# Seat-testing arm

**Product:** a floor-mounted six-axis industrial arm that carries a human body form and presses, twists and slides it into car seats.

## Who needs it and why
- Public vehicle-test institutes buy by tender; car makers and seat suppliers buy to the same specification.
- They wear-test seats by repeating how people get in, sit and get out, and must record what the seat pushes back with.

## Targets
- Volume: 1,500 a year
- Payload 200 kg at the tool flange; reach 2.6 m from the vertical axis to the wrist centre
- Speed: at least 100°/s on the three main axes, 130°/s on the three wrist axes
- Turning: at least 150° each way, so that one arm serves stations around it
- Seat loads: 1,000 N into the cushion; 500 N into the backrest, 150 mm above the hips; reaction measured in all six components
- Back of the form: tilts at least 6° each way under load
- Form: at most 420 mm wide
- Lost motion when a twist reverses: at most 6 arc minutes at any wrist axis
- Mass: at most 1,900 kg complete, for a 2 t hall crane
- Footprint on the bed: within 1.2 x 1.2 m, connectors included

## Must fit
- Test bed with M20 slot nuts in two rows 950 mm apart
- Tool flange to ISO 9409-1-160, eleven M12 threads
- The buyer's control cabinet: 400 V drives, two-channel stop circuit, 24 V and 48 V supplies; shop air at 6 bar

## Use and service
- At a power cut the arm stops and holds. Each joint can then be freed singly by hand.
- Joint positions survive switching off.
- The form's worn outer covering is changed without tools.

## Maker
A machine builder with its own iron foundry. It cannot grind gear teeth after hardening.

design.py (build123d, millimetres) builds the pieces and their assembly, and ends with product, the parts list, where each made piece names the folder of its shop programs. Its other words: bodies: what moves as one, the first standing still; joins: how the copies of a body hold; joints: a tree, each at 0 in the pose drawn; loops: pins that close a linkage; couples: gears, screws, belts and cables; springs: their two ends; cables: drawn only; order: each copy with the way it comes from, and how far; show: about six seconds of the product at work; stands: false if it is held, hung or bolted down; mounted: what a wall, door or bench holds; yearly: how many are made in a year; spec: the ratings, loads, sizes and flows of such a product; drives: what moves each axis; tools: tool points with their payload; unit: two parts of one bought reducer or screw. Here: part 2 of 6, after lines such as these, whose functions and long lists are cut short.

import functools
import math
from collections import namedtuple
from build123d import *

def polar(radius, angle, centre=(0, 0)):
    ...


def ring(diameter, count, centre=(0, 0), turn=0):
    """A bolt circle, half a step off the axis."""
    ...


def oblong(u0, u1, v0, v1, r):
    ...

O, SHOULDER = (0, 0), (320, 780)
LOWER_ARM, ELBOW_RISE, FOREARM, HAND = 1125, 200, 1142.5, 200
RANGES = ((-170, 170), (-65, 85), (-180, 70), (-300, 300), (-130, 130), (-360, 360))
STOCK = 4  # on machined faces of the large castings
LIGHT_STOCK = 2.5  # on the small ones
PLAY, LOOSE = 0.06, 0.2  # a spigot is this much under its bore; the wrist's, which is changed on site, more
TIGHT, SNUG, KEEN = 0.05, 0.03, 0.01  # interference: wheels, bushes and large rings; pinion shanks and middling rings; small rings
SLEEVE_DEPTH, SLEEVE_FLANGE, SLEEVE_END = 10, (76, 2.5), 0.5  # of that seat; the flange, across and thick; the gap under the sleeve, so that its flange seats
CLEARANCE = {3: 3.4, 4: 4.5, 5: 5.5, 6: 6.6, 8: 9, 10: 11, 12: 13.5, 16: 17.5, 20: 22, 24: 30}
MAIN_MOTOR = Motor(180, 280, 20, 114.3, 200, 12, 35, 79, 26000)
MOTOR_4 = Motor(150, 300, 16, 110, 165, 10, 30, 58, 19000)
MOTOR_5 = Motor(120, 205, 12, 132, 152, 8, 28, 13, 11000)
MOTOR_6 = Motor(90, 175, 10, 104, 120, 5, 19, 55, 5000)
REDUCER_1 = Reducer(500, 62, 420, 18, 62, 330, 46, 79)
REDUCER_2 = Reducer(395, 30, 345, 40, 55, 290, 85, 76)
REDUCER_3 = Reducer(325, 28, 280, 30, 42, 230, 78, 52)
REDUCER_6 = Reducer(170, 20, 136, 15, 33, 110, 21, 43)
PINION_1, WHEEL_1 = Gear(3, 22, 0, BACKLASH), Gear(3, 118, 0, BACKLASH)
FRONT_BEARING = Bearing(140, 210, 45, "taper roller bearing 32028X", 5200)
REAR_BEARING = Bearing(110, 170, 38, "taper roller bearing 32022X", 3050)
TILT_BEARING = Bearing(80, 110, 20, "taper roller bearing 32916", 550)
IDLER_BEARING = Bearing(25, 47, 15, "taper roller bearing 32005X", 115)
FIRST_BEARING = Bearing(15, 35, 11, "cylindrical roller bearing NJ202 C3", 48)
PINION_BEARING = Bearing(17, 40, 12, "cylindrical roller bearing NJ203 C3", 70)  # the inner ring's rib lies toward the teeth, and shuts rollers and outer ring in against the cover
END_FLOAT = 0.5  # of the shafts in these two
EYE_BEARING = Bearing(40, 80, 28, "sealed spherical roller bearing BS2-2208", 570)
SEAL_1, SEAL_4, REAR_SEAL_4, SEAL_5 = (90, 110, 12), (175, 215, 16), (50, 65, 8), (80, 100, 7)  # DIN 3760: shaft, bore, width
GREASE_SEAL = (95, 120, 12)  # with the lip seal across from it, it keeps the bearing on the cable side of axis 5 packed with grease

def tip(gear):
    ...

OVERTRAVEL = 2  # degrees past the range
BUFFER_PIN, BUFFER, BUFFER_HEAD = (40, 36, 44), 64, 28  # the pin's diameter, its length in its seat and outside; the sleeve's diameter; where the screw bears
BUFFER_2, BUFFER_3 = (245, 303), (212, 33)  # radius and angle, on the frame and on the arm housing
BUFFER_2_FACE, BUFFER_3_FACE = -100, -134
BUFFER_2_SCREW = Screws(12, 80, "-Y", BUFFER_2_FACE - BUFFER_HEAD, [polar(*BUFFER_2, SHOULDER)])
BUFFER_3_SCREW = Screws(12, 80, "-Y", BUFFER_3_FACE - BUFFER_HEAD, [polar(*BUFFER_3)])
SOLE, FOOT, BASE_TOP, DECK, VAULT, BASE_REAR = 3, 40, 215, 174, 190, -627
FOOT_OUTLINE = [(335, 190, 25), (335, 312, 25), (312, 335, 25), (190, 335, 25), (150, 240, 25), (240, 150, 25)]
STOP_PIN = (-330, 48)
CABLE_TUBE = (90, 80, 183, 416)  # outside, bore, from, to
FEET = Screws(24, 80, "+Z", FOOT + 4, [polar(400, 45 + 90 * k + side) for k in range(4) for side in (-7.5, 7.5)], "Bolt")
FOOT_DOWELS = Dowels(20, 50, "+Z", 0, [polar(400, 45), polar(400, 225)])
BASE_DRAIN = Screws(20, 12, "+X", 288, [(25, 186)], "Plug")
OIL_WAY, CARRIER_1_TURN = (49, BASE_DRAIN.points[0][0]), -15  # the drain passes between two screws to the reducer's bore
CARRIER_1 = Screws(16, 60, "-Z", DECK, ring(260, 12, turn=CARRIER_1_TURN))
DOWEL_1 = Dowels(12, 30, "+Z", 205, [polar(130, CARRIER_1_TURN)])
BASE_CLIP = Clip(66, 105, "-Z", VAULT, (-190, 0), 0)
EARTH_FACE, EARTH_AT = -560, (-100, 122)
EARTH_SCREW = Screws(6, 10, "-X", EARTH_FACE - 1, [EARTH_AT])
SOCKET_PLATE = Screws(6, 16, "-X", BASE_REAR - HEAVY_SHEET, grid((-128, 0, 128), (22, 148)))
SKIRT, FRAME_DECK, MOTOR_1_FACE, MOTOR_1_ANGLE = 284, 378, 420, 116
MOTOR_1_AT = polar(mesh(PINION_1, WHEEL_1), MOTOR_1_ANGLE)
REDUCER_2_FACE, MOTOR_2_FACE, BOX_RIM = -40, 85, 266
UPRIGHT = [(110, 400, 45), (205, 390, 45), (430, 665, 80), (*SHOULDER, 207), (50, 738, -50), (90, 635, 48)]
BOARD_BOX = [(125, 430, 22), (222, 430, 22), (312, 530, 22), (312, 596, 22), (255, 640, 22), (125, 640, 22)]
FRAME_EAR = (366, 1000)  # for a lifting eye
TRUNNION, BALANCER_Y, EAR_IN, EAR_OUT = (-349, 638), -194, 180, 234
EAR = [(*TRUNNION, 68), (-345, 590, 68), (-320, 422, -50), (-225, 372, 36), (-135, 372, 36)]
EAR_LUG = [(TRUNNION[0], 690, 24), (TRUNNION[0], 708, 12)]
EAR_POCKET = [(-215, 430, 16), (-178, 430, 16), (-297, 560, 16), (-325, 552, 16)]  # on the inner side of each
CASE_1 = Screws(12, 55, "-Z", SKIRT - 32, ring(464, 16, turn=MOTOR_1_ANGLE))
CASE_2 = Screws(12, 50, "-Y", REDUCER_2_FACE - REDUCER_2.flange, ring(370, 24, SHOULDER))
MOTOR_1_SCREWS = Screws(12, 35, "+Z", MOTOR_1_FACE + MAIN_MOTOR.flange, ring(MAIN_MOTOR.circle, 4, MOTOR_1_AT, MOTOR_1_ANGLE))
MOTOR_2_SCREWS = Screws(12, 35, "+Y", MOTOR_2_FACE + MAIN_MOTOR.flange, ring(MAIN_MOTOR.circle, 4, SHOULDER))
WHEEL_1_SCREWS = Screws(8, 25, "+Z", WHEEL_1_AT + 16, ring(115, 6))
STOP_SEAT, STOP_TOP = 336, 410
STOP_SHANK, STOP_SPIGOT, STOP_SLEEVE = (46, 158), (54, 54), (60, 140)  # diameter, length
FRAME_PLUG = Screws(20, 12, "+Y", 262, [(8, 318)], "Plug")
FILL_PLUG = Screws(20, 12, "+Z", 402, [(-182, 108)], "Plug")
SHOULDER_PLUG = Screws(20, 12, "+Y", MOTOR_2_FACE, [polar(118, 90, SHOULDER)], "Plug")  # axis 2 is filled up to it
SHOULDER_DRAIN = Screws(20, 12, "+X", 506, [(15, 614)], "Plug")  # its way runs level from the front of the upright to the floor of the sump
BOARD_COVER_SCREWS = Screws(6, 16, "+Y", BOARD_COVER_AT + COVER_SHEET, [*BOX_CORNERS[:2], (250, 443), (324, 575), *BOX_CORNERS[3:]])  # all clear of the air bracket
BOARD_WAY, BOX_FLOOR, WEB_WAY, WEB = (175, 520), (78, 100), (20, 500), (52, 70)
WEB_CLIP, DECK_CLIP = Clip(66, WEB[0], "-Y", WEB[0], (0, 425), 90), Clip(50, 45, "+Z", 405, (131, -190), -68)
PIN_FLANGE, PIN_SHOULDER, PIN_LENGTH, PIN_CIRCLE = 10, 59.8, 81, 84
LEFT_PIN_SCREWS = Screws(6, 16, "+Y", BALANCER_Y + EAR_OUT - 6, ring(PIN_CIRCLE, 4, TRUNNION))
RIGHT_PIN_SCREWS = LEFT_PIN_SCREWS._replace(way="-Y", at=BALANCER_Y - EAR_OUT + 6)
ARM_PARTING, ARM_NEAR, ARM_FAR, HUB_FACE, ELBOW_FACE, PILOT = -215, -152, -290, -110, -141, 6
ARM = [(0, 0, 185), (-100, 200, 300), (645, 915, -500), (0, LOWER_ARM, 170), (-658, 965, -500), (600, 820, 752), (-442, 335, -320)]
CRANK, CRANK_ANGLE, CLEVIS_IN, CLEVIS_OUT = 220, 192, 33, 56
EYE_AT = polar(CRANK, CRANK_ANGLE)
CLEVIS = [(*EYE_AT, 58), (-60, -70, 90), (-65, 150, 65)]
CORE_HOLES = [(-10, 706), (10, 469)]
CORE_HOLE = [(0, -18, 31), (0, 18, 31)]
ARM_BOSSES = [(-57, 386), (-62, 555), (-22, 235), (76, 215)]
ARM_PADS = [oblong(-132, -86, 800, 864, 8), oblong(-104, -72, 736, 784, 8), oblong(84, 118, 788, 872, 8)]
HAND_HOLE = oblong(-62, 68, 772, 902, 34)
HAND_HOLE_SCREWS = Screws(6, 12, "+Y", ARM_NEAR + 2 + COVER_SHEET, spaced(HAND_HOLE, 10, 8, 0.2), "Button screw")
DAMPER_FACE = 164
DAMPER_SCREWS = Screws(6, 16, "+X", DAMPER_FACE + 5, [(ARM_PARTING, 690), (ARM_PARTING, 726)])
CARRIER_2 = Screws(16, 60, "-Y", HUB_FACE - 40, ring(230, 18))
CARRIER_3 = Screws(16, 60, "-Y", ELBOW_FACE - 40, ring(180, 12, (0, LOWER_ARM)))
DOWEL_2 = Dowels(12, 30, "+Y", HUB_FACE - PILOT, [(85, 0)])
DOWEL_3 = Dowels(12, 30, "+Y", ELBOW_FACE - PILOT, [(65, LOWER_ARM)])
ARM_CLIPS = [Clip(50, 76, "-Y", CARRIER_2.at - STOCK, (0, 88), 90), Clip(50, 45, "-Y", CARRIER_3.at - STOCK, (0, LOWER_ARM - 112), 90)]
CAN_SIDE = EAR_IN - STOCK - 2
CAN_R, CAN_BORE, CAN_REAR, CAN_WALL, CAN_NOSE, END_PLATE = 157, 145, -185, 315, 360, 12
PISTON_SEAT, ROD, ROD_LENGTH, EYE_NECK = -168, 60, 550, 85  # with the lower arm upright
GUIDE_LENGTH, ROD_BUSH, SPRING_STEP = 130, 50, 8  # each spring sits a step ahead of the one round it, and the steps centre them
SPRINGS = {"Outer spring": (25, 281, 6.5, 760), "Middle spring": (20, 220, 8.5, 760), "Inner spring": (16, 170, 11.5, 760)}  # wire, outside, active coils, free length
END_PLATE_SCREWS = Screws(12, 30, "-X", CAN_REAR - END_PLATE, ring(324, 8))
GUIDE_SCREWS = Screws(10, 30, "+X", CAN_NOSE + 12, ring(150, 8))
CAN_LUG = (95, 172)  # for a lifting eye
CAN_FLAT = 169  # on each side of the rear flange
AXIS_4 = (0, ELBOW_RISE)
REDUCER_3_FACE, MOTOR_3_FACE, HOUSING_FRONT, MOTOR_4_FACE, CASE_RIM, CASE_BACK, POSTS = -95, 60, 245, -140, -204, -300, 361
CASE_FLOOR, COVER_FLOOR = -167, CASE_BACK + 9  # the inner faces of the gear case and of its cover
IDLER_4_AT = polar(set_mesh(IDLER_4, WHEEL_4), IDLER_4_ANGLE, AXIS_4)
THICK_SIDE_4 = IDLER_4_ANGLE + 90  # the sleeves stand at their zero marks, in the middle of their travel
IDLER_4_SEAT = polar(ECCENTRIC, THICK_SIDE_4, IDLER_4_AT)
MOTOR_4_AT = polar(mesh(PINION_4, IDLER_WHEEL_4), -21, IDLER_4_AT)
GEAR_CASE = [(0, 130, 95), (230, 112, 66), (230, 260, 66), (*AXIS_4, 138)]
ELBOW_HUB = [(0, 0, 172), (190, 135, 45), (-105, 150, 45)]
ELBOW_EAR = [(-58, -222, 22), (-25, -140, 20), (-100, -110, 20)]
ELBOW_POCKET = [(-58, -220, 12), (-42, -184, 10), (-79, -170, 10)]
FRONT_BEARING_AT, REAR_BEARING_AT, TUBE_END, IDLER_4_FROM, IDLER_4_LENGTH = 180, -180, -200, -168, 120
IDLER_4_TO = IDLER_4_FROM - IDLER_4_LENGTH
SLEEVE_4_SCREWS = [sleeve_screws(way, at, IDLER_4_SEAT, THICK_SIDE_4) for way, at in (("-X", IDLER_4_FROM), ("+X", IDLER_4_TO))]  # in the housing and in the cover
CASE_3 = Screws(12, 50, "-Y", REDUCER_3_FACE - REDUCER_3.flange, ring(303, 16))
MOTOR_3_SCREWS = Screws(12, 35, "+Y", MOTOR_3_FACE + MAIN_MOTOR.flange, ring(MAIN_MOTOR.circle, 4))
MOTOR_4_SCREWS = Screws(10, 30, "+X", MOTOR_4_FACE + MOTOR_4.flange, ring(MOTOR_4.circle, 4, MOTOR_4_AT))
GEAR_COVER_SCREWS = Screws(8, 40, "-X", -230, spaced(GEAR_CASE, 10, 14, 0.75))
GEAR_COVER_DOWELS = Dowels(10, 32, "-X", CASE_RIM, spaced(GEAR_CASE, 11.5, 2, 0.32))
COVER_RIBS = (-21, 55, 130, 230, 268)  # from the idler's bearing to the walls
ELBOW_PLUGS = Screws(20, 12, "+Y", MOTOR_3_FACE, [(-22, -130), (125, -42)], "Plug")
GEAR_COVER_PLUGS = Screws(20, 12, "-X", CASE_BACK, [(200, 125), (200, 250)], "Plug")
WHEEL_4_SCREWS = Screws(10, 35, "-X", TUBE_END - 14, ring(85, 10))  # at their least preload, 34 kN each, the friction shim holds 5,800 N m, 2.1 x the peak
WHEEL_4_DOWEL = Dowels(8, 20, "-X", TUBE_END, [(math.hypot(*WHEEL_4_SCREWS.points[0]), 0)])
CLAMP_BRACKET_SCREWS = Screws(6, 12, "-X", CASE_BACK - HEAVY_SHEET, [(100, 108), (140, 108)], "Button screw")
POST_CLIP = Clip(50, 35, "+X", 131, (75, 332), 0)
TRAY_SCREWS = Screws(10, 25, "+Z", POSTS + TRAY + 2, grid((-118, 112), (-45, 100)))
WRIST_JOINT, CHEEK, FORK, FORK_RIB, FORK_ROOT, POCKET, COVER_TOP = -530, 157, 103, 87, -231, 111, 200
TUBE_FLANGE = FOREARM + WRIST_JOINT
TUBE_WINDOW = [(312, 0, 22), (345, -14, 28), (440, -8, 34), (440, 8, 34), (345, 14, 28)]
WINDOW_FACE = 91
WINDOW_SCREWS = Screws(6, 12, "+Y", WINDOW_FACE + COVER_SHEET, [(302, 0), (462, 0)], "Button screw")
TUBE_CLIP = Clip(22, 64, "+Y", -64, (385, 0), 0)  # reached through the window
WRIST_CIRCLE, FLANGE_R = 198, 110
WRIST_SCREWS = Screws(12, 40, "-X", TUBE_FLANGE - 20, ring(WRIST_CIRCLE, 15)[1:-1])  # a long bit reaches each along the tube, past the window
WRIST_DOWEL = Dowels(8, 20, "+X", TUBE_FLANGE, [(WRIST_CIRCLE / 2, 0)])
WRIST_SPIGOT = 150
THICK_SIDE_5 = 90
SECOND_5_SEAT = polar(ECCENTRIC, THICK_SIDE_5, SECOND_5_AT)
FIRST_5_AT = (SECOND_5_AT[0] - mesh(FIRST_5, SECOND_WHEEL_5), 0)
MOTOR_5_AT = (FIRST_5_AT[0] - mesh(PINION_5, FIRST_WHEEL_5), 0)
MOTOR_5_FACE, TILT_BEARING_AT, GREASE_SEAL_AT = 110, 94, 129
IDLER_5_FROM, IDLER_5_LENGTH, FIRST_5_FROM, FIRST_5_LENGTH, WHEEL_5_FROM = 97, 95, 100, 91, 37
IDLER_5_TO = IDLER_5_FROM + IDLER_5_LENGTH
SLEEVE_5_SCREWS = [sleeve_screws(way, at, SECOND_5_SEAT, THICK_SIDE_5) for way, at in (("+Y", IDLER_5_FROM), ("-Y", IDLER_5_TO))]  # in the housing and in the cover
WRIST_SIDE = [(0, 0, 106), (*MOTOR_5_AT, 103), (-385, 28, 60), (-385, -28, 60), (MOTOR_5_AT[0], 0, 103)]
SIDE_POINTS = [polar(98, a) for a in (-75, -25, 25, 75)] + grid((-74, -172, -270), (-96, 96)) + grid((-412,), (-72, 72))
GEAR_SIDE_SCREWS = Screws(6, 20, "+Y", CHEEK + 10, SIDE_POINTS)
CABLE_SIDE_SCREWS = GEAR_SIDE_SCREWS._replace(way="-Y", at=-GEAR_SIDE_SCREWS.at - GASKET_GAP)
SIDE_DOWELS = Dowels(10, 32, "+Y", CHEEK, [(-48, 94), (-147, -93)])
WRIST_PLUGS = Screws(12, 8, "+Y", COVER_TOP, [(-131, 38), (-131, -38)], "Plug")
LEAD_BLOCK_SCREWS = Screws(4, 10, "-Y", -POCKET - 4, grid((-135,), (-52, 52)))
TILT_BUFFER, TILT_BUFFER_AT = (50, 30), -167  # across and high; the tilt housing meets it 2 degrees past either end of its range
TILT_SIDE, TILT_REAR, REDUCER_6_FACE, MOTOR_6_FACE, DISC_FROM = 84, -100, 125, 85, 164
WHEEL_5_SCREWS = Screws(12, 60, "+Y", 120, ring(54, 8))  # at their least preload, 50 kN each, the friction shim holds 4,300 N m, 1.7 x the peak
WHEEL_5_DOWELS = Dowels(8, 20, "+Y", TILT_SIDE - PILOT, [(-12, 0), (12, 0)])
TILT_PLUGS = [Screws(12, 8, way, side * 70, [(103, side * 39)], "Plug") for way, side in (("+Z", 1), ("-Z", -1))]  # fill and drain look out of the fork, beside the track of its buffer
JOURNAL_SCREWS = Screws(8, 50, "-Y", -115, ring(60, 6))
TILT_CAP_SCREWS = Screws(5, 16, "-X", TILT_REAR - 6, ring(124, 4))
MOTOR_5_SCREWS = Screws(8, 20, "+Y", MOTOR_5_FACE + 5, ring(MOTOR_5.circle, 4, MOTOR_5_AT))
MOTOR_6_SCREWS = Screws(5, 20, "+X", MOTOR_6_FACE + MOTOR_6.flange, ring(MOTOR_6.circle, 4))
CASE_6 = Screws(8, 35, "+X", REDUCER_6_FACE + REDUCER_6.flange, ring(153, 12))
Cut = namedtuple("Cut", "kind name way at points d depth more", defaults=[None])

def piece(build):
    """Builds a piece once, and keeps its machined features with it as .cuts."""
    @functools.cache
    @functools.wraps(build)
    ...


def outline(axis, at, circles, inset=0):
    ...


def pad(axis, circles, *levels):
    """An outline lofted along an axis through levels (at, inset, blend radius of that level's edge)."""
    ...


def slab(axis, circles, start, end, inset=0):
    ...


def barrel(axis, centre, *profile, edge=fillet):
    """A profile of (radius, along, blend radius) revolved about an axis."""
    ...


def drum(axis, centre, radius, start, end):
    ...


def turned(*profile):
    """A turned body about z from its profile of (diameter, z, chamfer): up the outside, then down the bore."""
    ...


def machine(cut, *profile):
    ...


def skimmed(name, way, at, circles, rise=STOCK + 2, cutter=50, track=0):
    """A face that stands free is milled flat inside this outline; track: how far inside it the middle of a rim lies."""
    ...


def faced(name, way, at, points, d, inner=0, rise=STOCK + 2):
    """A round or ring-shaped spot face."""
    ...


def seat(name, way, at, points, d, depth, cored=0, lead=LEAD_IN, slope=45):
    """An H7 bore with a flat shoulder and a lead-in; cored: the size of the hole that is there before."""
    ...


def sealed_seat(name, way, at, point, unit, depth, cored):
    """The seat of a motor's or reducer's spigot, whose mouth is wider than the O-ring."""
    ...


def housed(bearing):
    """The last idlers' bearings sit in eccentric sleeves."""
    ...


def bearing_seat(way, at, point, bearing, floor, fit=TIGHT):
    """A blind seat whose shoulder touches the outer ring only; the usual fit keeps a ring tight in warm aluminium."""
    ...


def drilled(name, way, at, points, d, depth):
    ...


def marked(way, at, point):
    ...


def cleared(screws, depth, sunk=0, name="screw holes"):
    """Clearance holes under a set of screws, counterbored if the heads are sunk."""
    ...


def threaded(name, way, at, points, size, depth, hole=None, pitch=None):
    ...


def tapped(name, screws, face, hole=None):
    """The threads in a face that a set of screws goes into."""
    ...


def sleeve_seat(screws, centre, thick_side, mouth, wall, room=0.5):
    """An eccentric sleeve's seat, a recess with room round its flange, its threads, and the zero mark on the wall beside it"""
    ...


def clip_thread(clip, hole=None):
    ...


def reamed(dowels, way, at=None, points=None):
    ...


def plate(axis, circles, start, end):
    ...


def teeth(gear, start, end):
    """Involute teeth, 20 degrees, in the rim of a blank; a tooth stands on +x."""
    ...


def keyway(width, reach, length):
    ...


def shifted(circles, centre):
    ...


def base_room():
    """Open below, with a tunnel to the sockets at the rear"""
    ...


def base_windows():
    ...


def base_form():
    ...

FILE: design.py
@piece
def make_base():
    with BuildPart() as part:
        add(base_form())
        add(base_room() + base_windows(), mode=Mode.SUBTRACT)
        for turn in range(0, 360, 90):
            skimmed("foot", "-Z", 0, [(*polar(v, turn + 90, polar(u, turn)), r) for u, v, r in FOOT_OUTLINE], rise=STOCK + 0.5)
        faced("screw seats", "-Z", DECK, CARRIER_1.points, 30)
        seat("foot holes", "-Z", 0, FEET.points, CLEARANCE[24], FOOT + 4, lead=0)
        reamed(FOOT_DOWELS, "-Z")
        cleared(CARRIER_1, BASE_TOP + STOCK - DECK)
        faced("top", "+Z", BASE_TOP, [O], 528, 316)
        seat("reducer pilot", "+Z", BASE_TOP, [O], REDUCER_1.carrier, BASE_TOP - DOWEL_1.at, 76)
        seat("cable tube seat", "+Z", DOWEL_1.at, [O], CABLE_TUBE[0], DOWEL_1.at - CABLE_TUBE[2], 76)
        reamed(DOWEL_1, "+Z")
        marked("+Z", BASE_TOP, polar(REDUCER_1.outer / 2 + 5, MOTOR_1_ANGLE))
        drilled("oil way", "+Z", DOWEL_1.at, [OIL_WAY], 10, 19)
        faced("washer seats", "+Z", FOOT, FEET.points, 52, 28)
        tapped("drain", BASE_DRAIN, BASE_DRAIN.at)
        drilled("oil way", "+X", BASE_DRAIN.at, BASE_DRAIN.points, 18, BASE_DRAIN.at - OIL_WAY[0])
        tapped("socket plate threads", SOCKET_PLATE, BASE_REAR)
        tapped("earth thread", EARTH_SCREW, EARTH_FACE)
        clip_thread(BASE_CLIP)
    return part.part


def buffer_seat(screw, face):
    faced("buffer face", "-Y", face, screw.points, 80)
    seat("buffer pin seat", "-Y", face, screw.points, *BUFFER_PIN[:2])
    tapped("buffer thread", screw, face + BUFFER_PIN[1])


def frame_gear_room():
    """Round the centre wheel and its pinion"""
    return [barrel("Z", O, (0, SKIRT - 100), (170, SKIRT - 100), (206, SKIRT - 20), (206, 326, 6), (230, 336, 6), (230, 350, 8), (204, FRAME_DECK, 12), (49, FRAME_DECK), (49, 450), (0, 450)),
            barrel("Z", MOTOR_1_AT, (0, 312), (40, 312, 6), (40, 385), (53, 398), (53, 450), (0, 450))]


def frame_pockets():
    """The room of the axis 2 reducer, the hollow back of the upright, and the hollow of the bridge."""
    return [barrel("Y", SHOULDER, (0, -110), (165, -110), (168, 0), (165, 55, 8), (53.5, 55), (51, 150), (0, 150)),
            pad("Y", [(105, 440, 22), (245, 440, 22), (372, 556, 22), (*SHOULDER, -204), (118, 672, 22), (90, 620, 22)], (-120, 3), (0, 0), (BOX_FLOOR[0], 4, 10)),
            pad("Y", [(-222, 372, 15), (-140, 372, 15)], (-520, -3), (-245, 1, 8))]


@functools.cache
def frame_form():
    with BuildPart() as part:
        # turntable, with the motor pad and the collar round the harness
        add(barrel("Z", O, (0, SKIRT - STOCK), (262, SKIRT - STOCK), (262, 356, 14), (234, 394, 18), (76, 400, 6), (70, 412, 4), (0, 414)))
        add(pad("Z", [(*p, 30) for p in ring(186, 4, MOTOR_1_AT, MOTOR_1_ANGLE)], (380, 6, 8), (MOTOR_1_FACE + STOCK, 0)))
        add(barrel("Z", MOTOR_1_AT, (0, 296), (48, 296, 8), (68, 385), (0, 385)))
        add(barrel("Y", FRAME_PLUG.points[0], (0, 235), (23, 235), (21, FRAME_PLUG.at + STOCK), (0, FRAME_PLUG.at + STOCK)))
        add(posts("Z", FILL_PLUG.points, 17, FILL_PLUG.at + STOCK, 380) + posts("Z", [DECK_CLIP.point], 12, DECK_CLIP.at, 370))
        # upright with the axis 2 boss
        add(pad("Y", UPRIGHT, (-34, 2, 6), (0, 0), (70, 5, 60), (155, 29, 10)))
        add(barrel("Y", SHOULDER, (0, REDUCER_2_FACE - STOCK), (198, REDUCER_2_FACE - STOCK), (199, -20), (0, -20)))
        add(barrel("Y", SHOULDER, (0, MOTOR_2_FACE + STOCK), (148, MOTOR_2_FACE + STOCK, 8), (156, 160), (0, 160)), mode=Mode.SUBTRACT)
        add(pad("Y", [(358, 548, 12), (432, 626, 12), (358, 600, 12)], (95, 2, 6), (160, 0)), mode=Mode.SUBTRACT)
        add(pad("Y", [(-25, 400, 25), (110, 400, 25), (110, 690, 25), (30, 640, 40), (-10, 570, 40)], (WEB[0], 0, 5), (WEB[1], 0.5, 5)))
        add(drum("Y", WEB_WAY, 30, WEB[0] - 2, WEB[1] + 2), mode=Mode.SUBTRACT)
        add(posts("Y", BUFFER_2_SCREW.points, 35, BUFFER_2_FACE - STOCK, -20))
        add(pad("Y", [(*BUFFER_2_SCREW.points[0], 41), (478, 720, 28), (338, 545, 28)], (-32, 2), (0, 0)))
        add(pad("Y", [(430, 915, 20), (*FRAME_EAR, 24), (285, 950, 20)], (0, 0), (72, 3, 5)))
        (y, z), = SHOULDER_DRAIN.points
        add(pad("Y", oblong(440, SHOULDER_DRAIN.at + STOCK, z - 24, z + 24, 7), (y - 24, 0.5, 4), (0, 0), (y + 24, 1.2, 4)))
        # board box
        add(pad("Y", BOARD_BOX, (82, -4), (BOX_RIM + STOCK, 0)))
        add(pad("Y", BOARD_BOX, (100, 21), (BOX_RIM + STOCK, 18)), mode=Mode.SUBTRACT)
        # the balancer's ears and the bridge between them
        left, right = BALANCER_Y + EAR_IN - STOCK, BALANCER_Y - EAR_IN + STOCK
        add(pad("Y", EAR, (left, 1, 4), (0, 0), (BALANCER_Y + EAR_OUT, 2, 8)))
        add(pad("Y", EAR, (BALANCER_Y - EAR_OUT, 2, 8), (right, 0, 4)))
        add([pad("Y", EAR_LUG, (left + 10, 0.5, 4), (0, 0), (left + 44, 1, 4)), pad("Y", EAR_LUG, (right - 44, 1.2, 4), (right - 10, 0, 4))])
        add(pad("Y", [(-222, 372, 32), (-140, 372, 32)], (right - 20, 4), (-100, -2)))
        add([pad("Y", EAR_POCKET, (left - 1, 0), (left + 40, 2, 8)), pad("Y", EAR_POCKET, (right - 40, 2, 8), (right + 1, 0))], mode=Mode.SUBTRACT)
        # lug for the stop pin
        add(pad("Y", oblong(-376, -215, STOP_SEAT - STOCK, STOP_TOP, 12), (0, 0), (2 * STOP_PIN[1], 0, 8)))
    return part.part


@piece
def make_frame():
    with BuildPart() as part:
        add(frame_form())
        add(frame_gear_room() + frame_pockets(), mode=Mode.SUBTRACT)
        faced("skirt", "-Z", SKIRT, [O], 530, 406)
        sealed_seat("axis 1 reducer seat", "-Z", SKIRT, O, REDUCER_1, REDUCER_1.spigot_length + 3, 412)
        seat("seal seat", "-Z", FRAME_DECK, [O], SEAL_1[1], SEAL_1[2], 98)
        tapped("axis 1 reducer threads", CASE_1, SKIRT)
        faced("stop pin face", "-Z", STOP_SEAT, [STOP_PIN], 68)
        seat("stop pin seat", "-Z", STOP_SEAT, [STOP_PIN], STOP_SPIGOT[0], STOP_SPIGOT[1] + 2)
        skimmed("motor pad", "+Z", MOTOR_1_FACE, [(*p, 30) for p in ring(186, 4, MOTOR_1_AT, MOTOR_1_ANGLE)], cutter=20)
        sealed_seat("motor 1 spigot", "+Z", MOTOR_1_FACE, MOTOR_1_AT, MAIN_MOTOR, 12, 106)
        tapped("motor 1 threads", MOTOR_1_SCREWS, MOTOR_1_FACE)
        faced("plug seat", "+Z", FILL_PLUG.at, FILL_PLUG.points, 38)
        tapped("fill plug", FILL_PLUG, FILL_PLUG.at, hole=44)
        clip_thread(WEB_CLIP, hole=20)
        clip_thread(DECK_CLIP)
        drilled("stop screw hole", "-Z", STOP_SEAT + STOP_SPIGOT[1] + 2, [STOP_PIN], CLEARANCE[12], 22)
        faced("axis 2 face", "-Y", REDUCER_2_FACE, [SHOULDER], 402, 330, rise=STOCK + 1)
        sealed_seat("axis 2 reducer seat", "-Y", REDUCER_2_FACE, SHOULDER, REDUCER_2, REDUCER_2.spigot_length + 3, 334)
        tapped("axis 2 reducer threads", CASE_2, REDUCER_2_FACE)
        buffer_seat(BUFFER_2_SCREW, BUFFER_2_FACE)
        threaded("lifting thread", "+Y", 72, [FRAME_EAR], 16, 30)
        faced("motor 2 face", "+Y", MOTOR_2_FACE, [SHOULDER], 232, 100)
        faced("plug seat", "+Y", MOTOR_2_FACE, SHOULDER_PLUG.points, 32)
        sealed_seat("motor 2 spigot", "+Y", MOTOR_2_FACE, SHOULDER, MAIN_MOTOR, 12, 104)
        tapped("motor 2 threads", MOTOR_2_SCREWS, MOTOR_2_FACE)
        tapped("fill plug", SHOULDER_PLUG, MOTOR_2_FACE, hole=35)
        faced("drain seat", "+X", SHOULDER_DRAIN.at, SHOULDER_DRAIN.points, 32)
        tapped("drain", SHOULDER_DRAIN, SHOULDER_DRAIN.at)
        drilled("oil way", "+X", SHOULDER_DRAIN.at, SHOULDER_DRAIN.points, 18, SHOULDER_DRAIN.at - SHOULDER[0] - 6)
        faced("plug seat", "+Y", FRAME_PLUG.at, FRAME_PLUG.points, 46)
        tapped("oil plug", FRAME_PLUG, FRAME_PLUG.at, hole=60)
        skimmed("board box rim", "+Y", BOX_RIM, BOARD_BOX, cutter=40, track=9)
        tapped("board cover threads", BOARD_COVER_SCREWS, BOX_RIM)
        seat("cable way to the boards", "+Y", BOX_FLOOR[1] + 1, [BOARD_WAY], 70, 26, lead=0)
        for way, side, screws in (("+Y", 1, LEFT_PIN_SCREWS), ("-Y", -1, RIGHT_PIN_SCREWS)):
            floor = BALANCER_Y + side * (EAR_OUT - PIN_FLANGE)
            seat("trunnion pin recess", way, BALANCER_Y + side * EAR_OUT, [TRUNNION], 105, PIN_FLANGE, lead=0)
            seat("trunnion pin seat", way, floor, [TRUNNION], 60, EAR_OUT - EAR_IN - PIN_FLANGE + STOCK + 1)
            tapped("trunnion pin threads", screws, floor)
    return part.part


def lower_arm_room():
    """The hollow of the beam, open to the screw pocket in each hub"""
    with BuildPart(mode=Mode.PRIVATE) as room:
        add(pad("Y", ARM, (ARM_FAR + 11, 66, 10), (-256, 24, 20), (ARM_PARTING, 11), (-184, 21, 20), (ARM_NEAR - 11, 68, 10)))
        add(slab("Y", oblong(-300, 300, 90, LOWER_ARM - 85, 0), -320, -100), mode=Mode.INTERSECT)
        add([drum("Y", O, 156, -320, -100), drum("Y", (0, LOWER_ARM), 146, -320, -100)], mode=Mode.SUBTRACT)
        add(slab("Z", oblong(-55, 55, -264, -192, 25), 100, LOWER_ARM - 90))
        add(barrel("Y", O, (0, -350), (144, -350), (141, CARRIER_2.at - STOCK, 6), (0, CARRIER_2.at - STOCK)))
        add(barrel("Y", (0, LOWER_ARM), (0, -350), (130, -350), (127, CARRIER_3.at - STOCK, 8), (0, CARRIER_3.at - STOCK)))
        add([slab("Y", shifted(CORE_HOLE, at), -180, -110) for at in CORE_HOLES])
        add(slab("Y", HAND_HOLE, -180, -110, 22))
    return room.part


def clevis_slot():
    return Rot(0, -CRANK_ANGLE, 0) * slab("Z", oblong(157, 330, BALANCER_Y - CLEVIS_IN, BALANCER_Y + CLEVIS_IN, 6), -190, 190)


def stop_lugs(centre, buffer, turns, top):
    """A lug at each end of the buffer's way round a hub; turns: how far the buffer goes either way."""
    (r, angle), found = buffer, []
    for side, turn in zip((-1, 1), turns):
        face = angle + turn + side * (OVERTRAVEL + math.degrees(math.asin(BUFFER / 2 / r)))
        circles = [(*polar(side * across, face + 90, polar(along, face, centre)), 10) for along, across in ((r - 85, 8), (r + 2, 8), (r + 2, 32), (r - 105, 62))[::side]]
        found.append(pad("Y", circles, (ARM_PARTING, 0), (top, 2.5, 4)))
    return found


@functools.cache
def lower_arm_form():
    with BuildPart() as part:
        add(pad("Y", ARM, (ARM_FAR, 62, 20), (-262, 14, 30), (ARM_PARTING, 0), (-178, 12, 30), (ARM_NEAR, 64, 14)))
        add(barrel("Y", O, (0, -296), (162, -296, 8), (168, ARM_PARTING), (164, HUB_FACE + STOCK, 3), (0, HUB_FACE + STOCK)))
        add(barrel("Y", (0, LOWER_ARM), (0, -294), (146, -294, 8), (152, ARM_PARTING), (136, ELBOW_FACE + STOCK, 3), (0, ELBOW_FACE + STOCK)))
        add(pad("Y", CLEVIS, (BALANCER_Y - CLEVIS_OUT - 3, 2, 10), (ARM_PARTING, 0), (BALANCER_Y + CLEVIS_OUT + 3, 3, 10)))
        add([barrel("Y", at, (0, -175), (19, -175), (17, ARM_NEAR + 11, 3), (0, ARM_NEAR + 11)) for at in ARM_BOSSES])
        add(stop_lugs(O, BUFFER_2, RANGES[1], HUB_FACE - 2) + stop_lugs((0, LOWER_ARM), BUFFER_3, [-end for end in RANGES[2][::-1]], ELBOW_FACE - 2))
        add([pad("Y", circles, (-190, -1), (ARM_NEAR + 1, 1, 3)) for circles in ARM_PADS])
        add(pad("Y", HAND_HOLE, (-160, -2), (ARM_NEAR + 2 + STOCK, -1)))
        add(pad("X", oblong(ARM_PARTING - 20, ARM_PARTING + 20, 674, 742, 19), (125, -4), (DAMPER_FACE, 0)))
    return part.part


@piece
def make_lower_arm():
    with BuildPart() as part:
        add(lower_arm_form())
        add([lower_arm_room(), clevis_slot()], mode=Mode.SUBTRACT)
        for centre, face, across, reducer, screws, dowel in ((O, HUB_FACE, 332, REDUCER_2, CARRIER_2, DOWEL_2), ((0, LOWER_ARM), ELBOW_FACE, 278, REDUCER_3, CARRIER_3, DOWEL_3)):
            faced("hub face", "+Y", face, [centre], across)
            seat("reducer pilot", "+Y", face, [centre], reducer.carrier, PILOT)
            reamed(dowel, "+Y")
            drilled("screw holes", "+Y", face - PILOT, screws.points, CLEARANCE[16], 40)
            faced("screw seats", "-Y", screws.at, screws.points, 28)
        marked("+X", 164.5, (HUB_FACE - 8, 0))
        marked("+X", 138.5, (ELBOW_FACE - 7, LOWER_ARM))
        faced("clevis face", "+Y", BALANCER_Y + CLEVIS_OUT, [EYE_AT], 68)
        faced("clevis face", "-Y", BALANCER_Y - CLEVIS_OUT, [EYE_AT], 68)
        seat("eye pin seat", "-Y", BALANCER_Y - CLEVIS_OUT, [EYE_AT], 50, CLEVIS_OUT - CLEVIS_IN + 1)
        seat("eye pin seat", "+Y", BALANCER_Y + CLEVIS_OUT, [EYE_AT], 50, CLEVIS_OUT - CLEVIS_IN + 1)
        skimmed("hand hole rim", "+Y", ARM_NEAR + 2, HAND_HOLE, track=11)
        tapped("hand hole threads", HAND_HOLE_SCREWS, ARM_NEAR + 2)
        threaded("equipment threads", "+Y", ARM_NEAR + 11, ARM_BOSSES, 10, 14)
        tapped("damper threads", DAMPER_SCREWS, DAMPER_FACE)
        for clip in ARM_CLIPS:
            clip_thread(clip)
    return part.part


def housing_room():
    """Bore of the tube, gear case and the room of the axis 3 reducer"""
    with BuildPart(mode=Mode.PRIVATE) as case:
        add(pad("X", GEAR_CASE, (CASE_RIM - 40, 23), (CASE_FLOOR, 25, 6)))
        add([drum("X", AXIS_4, 98, -183, -150), drum("X", IDLER_4_SEAT, SLEEVE_FLANGE[0] / 2 + 3, -183, -150)], mode=Mode.SUBTRACT)
        add(barrel("X", AXIS_4, (0, -200), (74, -200), (74, -130, 8), (60, -110, 8), (60, 70, 20), (84, 135, 20), (96, 170), (96, 300), (0, 300)))
        add(barrel("X", (0, ELBOW_RISE + 11), (0, -132), (73, -132, 8), (73, 125, 8), (0, 125)))
        add(drum("X", MOTOR_4_AT, MOTOR_4.spigot / 2 - STOCK, -200, -100))
    with BuildPart(mode=Mode.PRIVATE) as hub:
        add(barrel("Y", O, (0, -140), (136, -140), (136, -50, 6), (150, -38, 6), (148, 30, 14), (53, 30), (53, 110), (0, 110)))
        add(pad("Y", [(80, 0, 60), (168, 62, 22), (100, 80, 30)], (-52, 0, 8), (28, 2, 8)))
        add(drum("X", AXIS_4, 74, -200, 200), mode=Mode.SUBTRACT)
    return [case.part, hub.part]


@functools.cache
def housing_form():
    with BuildPart() as part:
        add(barrel("X", AXIS_4, (0, -150), (108, -150), (98, -90, 60), (98, 135, 30), (123, 175, 20), (123, HOUSING_FRONT + STOCK, 3), (0, HOUSING_FRONT + STOCK)))
        add(pad("Y", ELBOW_HUB, (-80, 3, 8), (0, 0), (54, 6, 22)))
        add(barrel("Y", O, (0, REDUCER_3_FACE - STOCK), (165, REDUCER_3_FACE - STOCK), (166, -60), (122, 40), (120, MOTOR_3_FACE + STOCK), (0, MOTOR_3_FACE + STOCK)))
        add([barrel("Y", at, (0, 35), (23, 35), (21, MOTOR_3_FACE + STOCK), (0, MOTOR_3_FACE + STOCK)) for at in ELBOW_PLUGS.points])
        add(pad("X", GEAR_CASE, (CASE_RIM - STOCK, 0), (-146, 1, 12)))
        add(pad("X", [(*p, 14) for p in MOTOR_4_SCREWS.points], (-160, 0), (MOTOR_4_FACE + STOCK, 1)))
        add(posts("Y", BUFFER_3_SCREW.points, 37, BUFFER_3_FACE - STOCK, -20))
        add(pad("Y", ELBOW_EAR, (-48, 2, 5), (0, 0), (12, 0.5, 3)))
        add(pad("Y", ELBOW_POCKET, (2, 0.5, 4), (13, 0)), mode=Mode.SUBTRACT)
        # posts for the control box
        for x in sorted({x for x, _ in TRAY_SCREWS.points}):
            add(pad("X", [(-40, 280, 22), (60, 270, 22), (112, 312, 12), (118, POSTS - 6, 6), (-58, POSTS - 6, 6)], (x - 19, 0, 4), (x + 19, 0, 4)))
    return part.part


@piece
def make_arm_housing():
    with BuildPart() as part:
        add(housing_form())
        add(housing_room(), mode=Mode.SUBTRACT)
        faced("axis 3 face", "-Y", REDUCER_3_FACE, [O], 334, 264)
        sealed_seat("axis 3 reducer seat", "-Y", REDUCER_3_FACE, O, REDUCER_3, REDUCER_3.spigot_length + 3, 272)
        tapped("axis 3 reducer threads", CASE_3, REDUCER_3_FACE)
        buffer_seat(BUFFER_3_SCREW, BUFFER_3_FACE)
        faced("motor 3 face", "+Y", MOTOR_3_FACE, [O], 244, 100)
        faced("plug seat", "+Y", MOTOR_3_FACE, ELBOW_PLUGS.points, 46)
        sealed_seat("motor 3 spigot", "+Y", MOTOR_3_FACE, O, MAIN_MOTOR, 12, 106)
        tapped("motor 3 threads", MOTOR_3_SCREWS, MOTOR_3_FACE)
        tapped("oil plugs", ELBOW_PLUGS, MOTOR_3_FACE, hole=36)
        faced("front face", "+X", HOUSING_FRONT, [AXIS_4], 250, 186)
        marked("+X", HOUSING_FRONT, (-115, ELBOW_RISE))
        seat("seal seat", "+X", HOUSING_FRONT, [AXIS_4], SEAL_4[1], SEAL_4[2], 192)
        seat("front bearing seat", "+X", HOUSING_FRONT - SEAL_4[2], [AXIS_4], FRONT_BEARING.outer - TIGHT, HOUSING_FRONT - SEAL_4[2] - FRONT_BEARING_AT, 192)
        skimmed("motor 4 face", "+X", MOTOR_4_FACE, [(*p, 6) for p in MOTOR_4_SCREWS.points], STOCK + 1, 20)
        sealed_seat("motor 4 spigot", "+X", MOTOR_4_FACE, MOTOR_4_AT, MOTOR_4, 32, 102)
        skimmed("gear case rim", "-X", CASE_RIM, GEAR_CASE, track=11)
        seat("rear bearing seat", "-X", -183, [AXIS_4], REAR_BEARING.outer - TIGHT, REAR_BEARING_AT + REAR_BEARING.width + 183, 148)
        sleeve_seat(SLEEVE_4_SCREWS[0], IDLER_4_SEAT, THICK_SIDE_4, -183, CASE_FLOOR)
        tapped("motor 4 threads", MOTOR_4_SCREWS, MOTOR_4_FACE)
        tapped("cover threads", GEAR_COVER_SCREWS, CASE_RIM)
        reamed(GEAR_COVER_DOWELS, "-X")
        tapped("tray threads", TRAY_SCREWS, POSTS)
        clip_thread(POST_CLIP)
    return part.part


GEAR_COVER_BEARINGS = [(IDLER_4_SEAT, IDLER_BEARING, IDLER_4_TO), (MOTOR_4_AT, PINION_BEARING, IDLER_4_TO - END_FLOAT)]
SEAT_DEPTH = 13  # of the bearings in both covers


def notches(circles, screws, radius, start, end):
    """A drafted hollow round each screw of a cover, open toward the nearest edge."""
    def outward(p):
        return max(range(0, 360, 3), key=lambda a: min(Vector(p[0] - u, p[1] - v).dot(Vector(polar(1, a))) - r for u, v, r in circles))
    return [pad(screws.way[1], [(*p, radius), (*polar(25, outward(p), p), radius + 5)], (start, 0), (end, -0.035 * abs(end - start))) for p in screws.points]


def posts(axis, points, radius, start, end):
    return [barrel(axis, p, (0, start), (radius, start), (radius + 0.04 * abs(end - start), end), (0, end)) for p in points]


@functools.cache
def gear_cover_form():
    with BuildPart() as part:
        add(pad("X", GEAR_CASE, (CASE_BACK, 30, 14), (-272, 3, 20), (CASE_RIM + STOCK, 0)))
        add(notches(GEAR_CASE, GEAR_COVER_SCREWS, 8, GEAR_COVER_SCREWS.at, CASE_BACK - 1), mode=Mode.SUBTRACT)
    return part.part


def gear_cover_room():
    rim = CASE_RIM + STOCK
    with BuildPart(mode=Mode.PRIVATE) as room:
        add(pad("X", GEAR_CASE, (COVER_FLOOR, 34, 8), (-268, 11, 14), (rim, 8)))
        add(posts("X", GEAR_COVER_SCREWS.points, 12, rim + 1, CASE_BACK) + posts("X", GEAR_COVER_DOWELS.points, 11, rim + 1, CASE_BACK), mode=Mode.SUBTRACT)
        add(posts("X", [AXIS_4], 40, CASE_BACK + 13, CASE_BACK) + posts("X", CLAMP_BRACKET_SCREWS.points, 8, CASE_BACK + 19, CASE_BACK), mode=Mode.SUBTRACT)
        add([pad("X", [(*polar(28, a, IDLER_4_AT), 4), (*polar(260, a, IDLER_4_AT), 4)], (CASE_BACK, -0.5), (IDLER_4_TO + SEAT_DEPTH - 2, 0.5)) for a in COVER_RIBS], mode=Mode.SUBTRACT)
        for at, bearing, _ in GEAR_COVER_BEARINGS:
            add(posts("X", [at], housed(bearing) / 2 + 10, IDLER_4_TO + SEAT_DEPTH, CASE_BACK), mode=Mode.SUBTRACT)
            add(posts("X", [at], housed(bearing) / 2 - 4, IDLER_4_TO + 2, IDLER_4_TO + SEAT_DEPTH + 1))
    return room.part

@piece
def make_gear_cover():
    with BuildPart() as part:
        add(gear_cover_form())
        add(gear_cover_room(), mode=Mode.SUBTRACT)
        skimmed("rim", "+X", CASE_RIM, GEAR_CASE, track=11)
        mouth = IDLER_4_TO + SEAT_DEPTH
        sleeve_seat(SLEEVE_4_SCREWS[1], IDLER_4_SEAT, THICK_SIDE_4, mouth, COVER_FLOOR, room=2)
        bearing_seat("+X", mouth, *GEAR_COVER_BEARINGS[1])
        reamed(GEAR_COVER_DOWELS, "+X")
        seat("seal seat", "-X", CASE_BACK, [AXIS_4], REAR_SEAL_4[1], REAR_SEAL_4[2])
        seat("cable tube way", "-X", CASE_BACK + REAR_SEAL_4[2], [AXIS_4], 54, 7, lead=0)
        drilled("screw holes", "+X", CASE_RIM, GEAR_COVER_SCREWS.points, CLEARANCE[8], 27)
        tapped("oil plugs", GEAR_COVER_PLUGS, CASE_BACK)
        tapped("bracket threads", CLAMP_BRACKET_SCREWS, CASE_BACK)
    return part.part


def tube_room():
    return [barrel("X", O, (0, TUBE_END - 70), (29, TUBE_END - 70), (29, -160, 10), (41, -135, 10), (41, 100, 40), (52, 170, 40), (52, 230, 30), (73, 285, 30), (73, 490, 40),
                   (62, 560, 40), (62, TUBE_FLANGE + 80), (0, TUBE_FLANGE + 80)) - posts("Y", [TUBE_CLIP.point], 12, TUBE_CLIP.at, -80),
            slab("Y", [(345, 0, 26), (422, 0, 26)], 50, 135)]


@functools.cache
def tube_form():
    s, end = STOCK, TUBE_FLANGE
    with BuildPart() as part:
        add(barrel("X", O, (0, TUBE_END - s), (55 + s, TUBE_END - s), (55 + s, 90), (70 + s, 165), (70 + s, 225 - s - 1), (87.5 + s, 225 - s), (87.5 + s, 256), (88, 262), (88, 478, 6), (90, 484, 4), (90, 496, 4),
                   (84, 506, 10), (82, end - 21 - s, 5), (FLANGE_R + s, end - 20 - s), (FLANGE_R + s, end + s), (75 + s, end + s + 1), (75 + s, end + 6 + s), (0, end + 6 + s)))
        add(pad("Y", TUBE_WINDOW, (60, -8), (WINDOW_FACE + s, -4)))
        add(pad("Y", oblong(516, 560, -14, 14, 6), (70, 0), (88, 2, 2)))
        add(pad("Y", oblong(523, 553, -7, 7, 3), (83, 1), (90, 0)), mode=Mode.SUBTRACT)
    return part.part


# the turned ends of the tube: (diameter, x)
REAR_JOURNAL, FRONT_JOURNAL = REAR_BEARING.bore + TIGHT, FRONT_BEARING.bore + TIGHT
TUBE_JOURNALS = [(108, TUBE_END), (REAR_JOURNAL, TUBE_END + 1), (REAR_JOURNAL, -130), (112, -128), (112, 92), (120, 119), (138, 167), (138, FRONT_BEARING_AT - 3), (FRONT_JOURNAL, FRONT_BEARING_AT - 1),
                 (FRONT_JOURNAL, 225), (166, 225), (166, 227), (173, 227), (SEAL_4[0], 229), (SEAL_4[0], 254), (185, 259)]
TUBE_SPIGOT = [(WRIST_SPIGOT - 2, TUBE_FLANGE + 6), (WRIST_SPIGOT - LOOSE, TUBE_FLANGE + 5), (WRIST_SPIGOT - LOOSE, TUBE_FLANGE),
               (2 * FLANGE_R - 2, TUBE_FLANGE), (2 * FLANGE_R, TUBE_FLANGE - 1), (2 * FLANGE_R, TUBE_FLANGE - 27)]


@piece
def make_forearm_tube():
    with BuildPart() as part:
        add(tube_form())
        add(tube_room(), mode=Mode.SUBTRACT)
        for profile, out in ((TUBE_JOURNALS, -10), (TUBE_SPIGOT, 10)):
            first, last = profile[0][1], profile[-1][1]
            add(barrel("X", O, (0, first), *[(d / 2, x) for d, x in profile], (120, last), (120, first + out), (0, first + out)), mode=Mode.SUBTRACT)
        skimmed("window rim", "+Y", WINDOW_FACE, TUBE_WINDOW, cutter=20)
        tapped("window threads", WINDOW_SCREWS, WINDOW_FACE)
        clip_thread(TUBE_CLIP)
        add(barrel("X", O, (85, TUBE_FLANGE - 30), (120, TUBE_FLANGE - 30), (120, WRIST_SCREWS.at), (85, WRIST_SCREWS.at)), mode=Mode.SUBTRACT)
        drilled("screw holes", "+X", TUBE_FLANGE, WRIST_SCREWS.points, CLEARANCE[12], 21)
        reamed(WRIST_DOWEL, "+X")
        tapped("wheel threads", WHEEL_4_SCREWS, TUBE_END)
        reamed(WHEEL_4_DOWEL, "-X")
        marked("-Y", -88, (268, 0))
    return part.part


# x, half width, bottom, top, corner radius
WRIST_ROWS = [(WRIST_JOINT - STOCK, FLANGE_R, -FLANGE_R, FLANGE_R, 103), (-480, 121, -116, 115, 98), (-425, 133, -126, 122, 88), (-360, 135, -136, 126, 82),
              (-290, 135, -143, 128, 82), (-210, 135, -143, 128, 82), (-130, 135, -133, 123, 70), (-50, 133, -112, 110, 56)]


def crowned(half, low, high, r):
    """A rounded section whose top and bottom fall 2 degrees to each side of the parting."""
    side, fall = half - r, 0.035 * (half - r)
    return [(-side, low + r + fall, r), (0, low + r, r), (side, low + r + fall, r), (side, high - r - fall, r), (0, high - r, r), (-side, high - r - fall, r)]


def wrist_body(wall=0):
    with BuildPart(mode=Mode.PRIVATE) as part:
        loft([outline("X", x, crowned(*sizes), wall) for x, *sizes in WRIST_ROWS])
    return part.part


def wrist_room():
    """From the neck to the room of motor 5, open on the cable side"""
    with BuildPart(mode=Mode.PRIVATE) as room:
        add(wrist_body(12))
        add(slab("Z", oblong(-496, FORK_ROOT - 14, -98, 84, 14), -160, 160), mode=Mode.INTERSECT)
        add(drum("X", O, WRIST_SPIGOT / 2 - 6, WRIST_JOINT - 70, -480))
        add(slab("Y", [(*MOTOR_5_AT, 80), (-375, 0, 48)], -CHEEK - 50, 83))
        add(drum("Y", MOTOR_5_AT, MOTOR_5.spigot / 2 - STOCK, 60, CHEEK + 50))
    return room.part


def wrist_fork():
    """The gap in which the tilt housing swings."""
    x, pad_half = FORK_ROOT + 20, TILT_BUFFER[0] / 2 + 2
    with BuildPart(mode=Mode.PRIVATE) as gap:
        add(slab("Y", [(150, -190, 10), (150, 190, 10), (x, 180, 20), (x, 105, 20), (*MOTOR_5_AT, -98), (x, -105, 20), (x, -180, 20)], -FORK, FORK))
        for side in (-1, 1):
            add(pad("Y", [(0, 0, 72), (FORK_ROOT, 0, 36)], *sorted([(side * FORK_RIB, 0), (side * (FORK + 2), -5)])), mode=Mode.SUBTRACT)
        add(posts("X", [O], pad_half, TILT_BUFFER_AT, FORK_ROOT), mode=Mode.SUBTRACT)
        add(barrel("Y", O, (0, -CHEEK - 30), (44, -CHEEK - 30), (48, 0), (44, CHEEK + 30), (0, CHEEK + 30)))
    return gap.part


@functools.cache
def wrist_form():
    face = CHEEK + STOCK
    with BuildPart() as part:
        add(wrist_body())
        add(pad("Y", WRIST_SIDE, (-face, 0), (-FORK + 8, -9), (0, -12), (FORK - 8, -9), (face, 0)))
        add(pad("Y", WRIST_SIDE, (POCKET, 17, 3), (face, 16)), mode=Mode.SUBTRACT)
        add(pad("Y", WRIST_SIDE, (-face, 16), (-POCKET, 17, 3)), mode=Mode.SUBTRACT)
        add(posts("Y", SIDE_DOWELS.points, 10, face, POCKET - 1) + posts("Y", [O], GREASE_SEAL[1] / 2 + 8, -GREASE_SEAL_AT - STOCK, 1 - POCKET))
    return part.part


@piece
def make_wrist_housing():
    with BuildPart() as part:
        add(wrist_form())
        add([wrist_fork(), wrist_room()], mode=Mode.SUBTRACT)
        for way, side, screws, mouth in (("-Y", -1, CABLE_SIDE_SCREWS, GREASE_SEAL_AT - GREASE_SEAL[2]), ("+Y", 1, GEAR_SIDE_SCREWS, POCKET)):
            skimmed("cover rim", way, side * CHEEK, WRIST_SIDE, track=8)
            if side < 0:
                faced("grease seal boss", way, -GREASE_SEAL_AT, [O], GREASE_SEAL[1] + 20, 86)
                seat("grease seal seat", way, -GREASE_SEAL_AT, [O], GREASE_SEAL[1], GREASE_SEAL[2], 88)
            seat("axis 5 bearing seat", way, side * mouth, [O], TILT_BEARING.outer - TIGHT, mouth - TILT_BEARING_AT, 90)
            seat("seal seat", way, side * TILT_BEARING_AT, [O], SEAL_5[1], SEAL_5[2] + 1, 92)
            tapped("cover threads", screws, side * CHEEK)
        faced("motor 5 face", "+Y", MOTOR_5_FACE, [MOTOR_5_AT], 171, 120, rise=4)
        sealed_seat("motor 5 spigot", "+Y", MOTOR_5_FACE, MOTOR_5_AT, MOTOR_5, 28, 124)
        sleeve_seat(SLEEVE_5_SCREWS[0], SECOND_5_SEAT, THICK_SIDE_5, POCKET, POCKET)
        bearing_seat("+Y", POCKET, FIRST_5_AT, FIRST_BEARING, FIRST_5_FROM, KEEN)
        tapped("motor 5 threads", MOTOR_5_SCREWS, MOTOR_5_FACE)
        reamed(SIDE_DOWELS, "+Y")
        tapped("socket block threads", LEAD_BLOCK_SCREWS, -POCKET)
        threaded("buffer thread", "+X", TILT_BUFFER_AT, [O], 10, 24)
        marked("+X", 113, (-112, 0))
        faced("neck", "-X", WRIST_JOINT, [O], 2 * FLANGE_R + 10, 130)
        seat("tube spigot", "-X", WRIST_JOINT, [O], WRIST_SPIGOT, 8, 138)
        tapped("tube threads", WRIST_SCREWS._replace(at=WRIST_SCREWS.at - FOREARM), WRIST_JOINT)
        reamed(WRIST_DOWEL, "-X", WRIST_JOINT)
    return part.part


COVER_BEARINGS = [(SECOND_5_SEAT, IDLER_BEARING, IDLER_5_TO), (FIRST_5_AT, FIRST_BEARING, FIRST_5_FROM + FIRST_5_LENGTH + END_FLOAT)]


@functools.cache
def side_cover_form():
    with BuildPart() as part:
        add(pad("Y", WRIST_SIDE, (CHEEK - STOCK, 0), (COVER_TOP - 22, 2, 10), (COVER_TOP, 44, 12)))
        add(notches(WRIST_SIDE, GEAR_SIDE_SCREWS, 6.5, GEAR_SIDE_SCREWS.at, COVER_TOP), mode=Mode.SUBTRACT)
    return part.part


def side_cover_room(bearings=()):
    rim, mouth = CHEEK - STOCK, IDLER_5_TO - SEAT_DEPTH
    with BuildPart(mode=Mode.PRIVATE) as room:
        add(pad("Y", WRIST_SIDE, (rim, 8), (COVER_TOP - 26, 9, 5), (COVER_TOP - 8, 46, 8)))
        add(posts("Y", SIDE_POINTS + SIDE_DOWELS.points * bool(bearings), 10.5, rim - 1, COVER_TOP), mode=Mode.SUBTRACT)
        for at, bearing, floor in bearings:  # a boss with a rib across the cover
            add(pad("Y", [(at[0], -110, 4), (at[0], 110, 4)], (mouth + 1, 0), (COVER_TOP, -1)), mode=Mode.SUBTRACT)
            add(posts("Y", [at], housed(bearing) / 2 + 8, mouth, COVER_TOP), mode=Mode.SUBTRACT)
            add(posts("Y", [at], housed(bearing) / 2 - 4, floor - 2, mouth - 1))
    return room.part


@piece
def make_wrist_gear_cover():
    with BuildPart() as part:
        add(side_cover_form())
        add(side_cover_room(COVER_BEARINGS), mode=Mode.SUBTRACT)
        skimmed("rim", "-Y", CHEEK, WRIST_SIDE, track=9)
        mouth = IDLER_5_TO - SEAT_DEPTH
        sleeve_seat(SLEEVE_5_SCREWS[1], SECOND_5_SEAT, THICK_SIDE_5, mouth, mouth + 1, room=2)
        bearing_seat("-Y", mouth, *COVER_BEARINGS[1])
        reamed(SIDE_DOWELS, "-Y")
        drilled("screw holes", "-Y", CHEEK, SIDE_POINTS, CLEARANCE[6], 11)
        tapped("oil plugs", WRIST_PLUGS, COVER_TOP)
    return part.part


@piece
def make_wrist_cable_cover():
    with BuildPart() as part:
        add(side_cover_form())
        add(side_cover_room(), mode=Mode.SUBTRACT)
        skimmed("rim", "-Y", CHEEK, WRIST_SIDE, track=9)
        drilled("screw holes", "-Y", CHEEK, SIDE_POINTS, CLEARANCE[6], 11)
    return part.part


def tilt_room():
    return [barrel("X", O, (0, TILT_REAR - 50), (53, TILT_REAR - 50), (53, -82, 4), (59, -72, 4), (59, 45, 6), (49.5, 62, 4), (49.5, MOTOR_6_FACE + LIGHT_STOCK), (65.5, MOTOR_6_FACE + LIGHT_STOCK),
                   (65.5, REDUCER_6_FACE + 50), (0, REDUCER_6_FACE + 50))]


@functools.cache
def tilt_form():
    s = LIGHT_STOCK
    with BuildPart() as part:
        add(barrel("X", O, (0, TILT_REAR - s), (70, TILT_REAR - s), (71, 60, 20), (85, 95, 10), (85, REDUCER_6_FACE + s), (0, REDUCER_6_FACE + s)))
        add(barrel("Y", O, (0, -TILT_SIDE - s), (52, -TILT_SIDE - s), (58, 0), (52, TILT_SIDE + s), (0, TILT_SIDE + s)))
    return part.part


@piece
def make_tilt_housing():
    with BuildPart() as part:
        add(tilt_form())
        add(tilt_room(), mode=Mode.SUBTRACT)
        faced("reducer face", "+X", REDUCER_6_FACE, [O], 174, 126)
        sealed_seat("reducer and motor seat", "+X", REDUCER_6_FACE, O, REDUCER_6, REDUCER_6_FACE - MOTOR_6_FACE, 99)
        sealed_seat("motor 6 spigot", "+X", MOTOR_6_FACE, O, MOTOR_6, 30, 99)
        tapped("reducer threads", CASE_6, REDUCER_6_FACE)
        tapped("motor 6 threads", MOTOR_6_SCREWS, MOTOR_6_FACE)
        faced("cap face", "-X", TILT_REAR, [O], 144, 100)
        tapped("cap threads", TILT_CAP_SCREWS, TILT_REAR)
        for way, side in (("+Y", 1), ("-Y", -1)):
            faced("journal face", way, side * TILT_SIDE, [O], 108)
            seat("journal pilot", way, side * TILT_SIDE, [O], TILT_BEARING.bore, PILOT)
        tapped("journal threads", JOURNAL_SCREWS, PILOT - TILT_SIDE)
        threaded("wheel threads", "+Y", TILT_SIDE - PILOT, WHEEL_5_SCREWS.points, WHEEL_5_SCREWS.size, 32)
        reamed(WHEEL_5_DOWELS, "+Y")
        for plug in TILT_PLUGS:
            faced("plug seat", plug.way, plug.at, plug.points, 20, rise=13)
            tapped("oil plug", plug, plug.at, hole=22)
        seat("cable way", "-Y", PILOT - TILT_SIDE, [O], 40, 26, lead=0)
        marked("-Y", -85, (114, 0))
    return part.part


def can_room():
    steps = [(outer / 2 + 1.5, CAN_WALL + SPRING_STEP * (k + n)) for k, (_, outer, *_) in enumerate(list(SPRINGS.values())[1:]) for n in (0, 1)]
    return [barrel("X", O, (0, CAN_REAR - 80), (CAN_BORE, CAN_REAR - 80), (CAN_BORE, CAN_WALL, 4), *steps, (51, steps[-1][1]), (51, CAN_NOSE + 70), (0, CAN_NOSE + 70))]


@functools.cache
def can_form():
    side = CAN_SIDE
    with BuildPart() as part:
        add(barrel("X", O, (0, CAN_REAR - STOCK), (178, CAN_REAR - STOCK), (178, -138, 10), (CAN_R, -118, 12), (CAN_R, 296, 3), (CAN_R + 3, 302, 3), (CAN_R + 3, 332, 12), (134, 336, 5), (126, 354, 10), (96, 357, 3),
                   (92, CAN_NOSE + STOCK), (0, CAN_NOSE + STOCK)))
        add([slab("Y", oblong(CAN_REAR - 10, -110, -80, 80, 0), k * CAN_FLAT, k * (CAN_FLAT + 20)) for k in (-1, 1)], mode=Mode.SUBTRACT)
        add(barrel("Y", O, (0, -side - STOCK), (48, -side - STOCK), (70, -120), (72, 0), (70, 120), (48, side + STOCK), (0, side + STOCK)))
        add(pad("Y", oblong(CAN_LUG[0] - 18, CAN_LUG[0] + 18, CAN_BORE, CAN_LUG[1], 7), (-18, 0.6, 4), (0, 0), (18, 0.6, 4)))
    return part.part


@piece
def make_balancer_housing():
    side = CAN_SIDE
    with BuildPart() as part:
        add(can_form())
        add(can_room(), mode=Mode.SUBTRACT)
        faced("end face", "-X", CAN_REAR, [O], 360, 284)
        tapped("end plate threads", END_PLATE_SCREWS, CAN_REAR)
        faced("nose", "+X", CAN_NOSE, [O], 196, 96)
        seat("guide seat", "+X", CAN_NOSE, [O], 110, 30, 102)
        tapped("guide threads", GUIDE_SCREWS, CAN_NOSE)
        for way, at in (("+Y", side), ("-Y", -side)):
            faced("trunnion face", way, at, [O], 104)
            seat("bush seat", way, at, [O], 58, 23)
        threaded("lifting thread", "+Z", CAN_LUG[1], [(CAN_LUG[0], 0)], 12, 17)
    return part.part


@functools.cache
def eye_form():
    s = LIGHT_STOCK
    with BuildPart() as part:
        add(barrel("Y", O, (34, -20 - s), (54, -20 - s, 5), (56, 0), (54, 20 + s, 5), (34, 20 + s), (33, 0)))
        add(barrel("X", O, (0, -EYE_NECK - s - 1), (29, -EYE_NECK - s), (29, -62, 10), (19, -44), (0, -44)))
    return part.part


@piece
def make_rod_eye():
    with BuildPart() as part:
        add(eye_form())
        faced("side", "+Y", 20, [O], 104, 60)
        seat("bearing seat", "+Y", 20, [O], EYE_BEARING.outer - TIGHT, 20 + EYE_BEARING.width / 2, 66)
        faced("side", "-Y", -20, [O], 104, 60)
        seat("shoulder", "-Y", -20, [O], 72, 9, 66, lead=0)
        faced("neck", "-X", -EYE_NECK, [O], 62)
        threaded("rod thread", "-X", -EYE_NECK, [O], 24, 32, pitch=2)
    return part.part


# ================================================================ Gears, all
def gear_blank(gear, hub, start, end, bore):
    """Teeth from start to end, on a hub that begins at 0."""
    turned((bore, 0, 0.5), (hub, 0), (hub, start), (tip(gear), start), (tip(gear), end), (bore, end, 0.5))
    teeth(gear, start, end)


@piece
def make_centre_wheel():
    with BuildPart() as part:
        plate("Z", oblong(-183, 183, -183, 183, 182), 0, 30)
        for way, at in (("+Z", 30), ("-Z", 0)):
            machine(Cut("rim", "tip circle", way, at, [O], tip(WHEEL_1), 16), (tip(WHEEL_1) / 2, -16), (190, -16), (190, 0), (tip(WHEEL_1) / 2, 0))
        seat("pilot", "-Z", 0, [O], 130, 4)
        seat("bore", "-Z", 4, [O], 92, 26.5, lead=0)
        cleared(WHEEL_1_SCREWS._replace(way="-Z", at=4), 12)
        faced("screw pockets", "+Z", 16, WHEEL_1_SCREWS.points, 15, rise=14)
        teeth(WHEEL_1, 0, 30)
    return part.part


@piece
def make_pinion_1():
    with BuildPart() as part:
        turned((MAIN_MOTOR.shaft, 0, 0.5), (tip(PINION_1), 0), (tip(PINION_1), 34), (56, 34), (56, 72, 1), (MAIN_MOTOR.shaft, 72, 1))
        teeth(PINION_1, 0, 34)
        keyway(10, 20.8, 72)
    return part.part
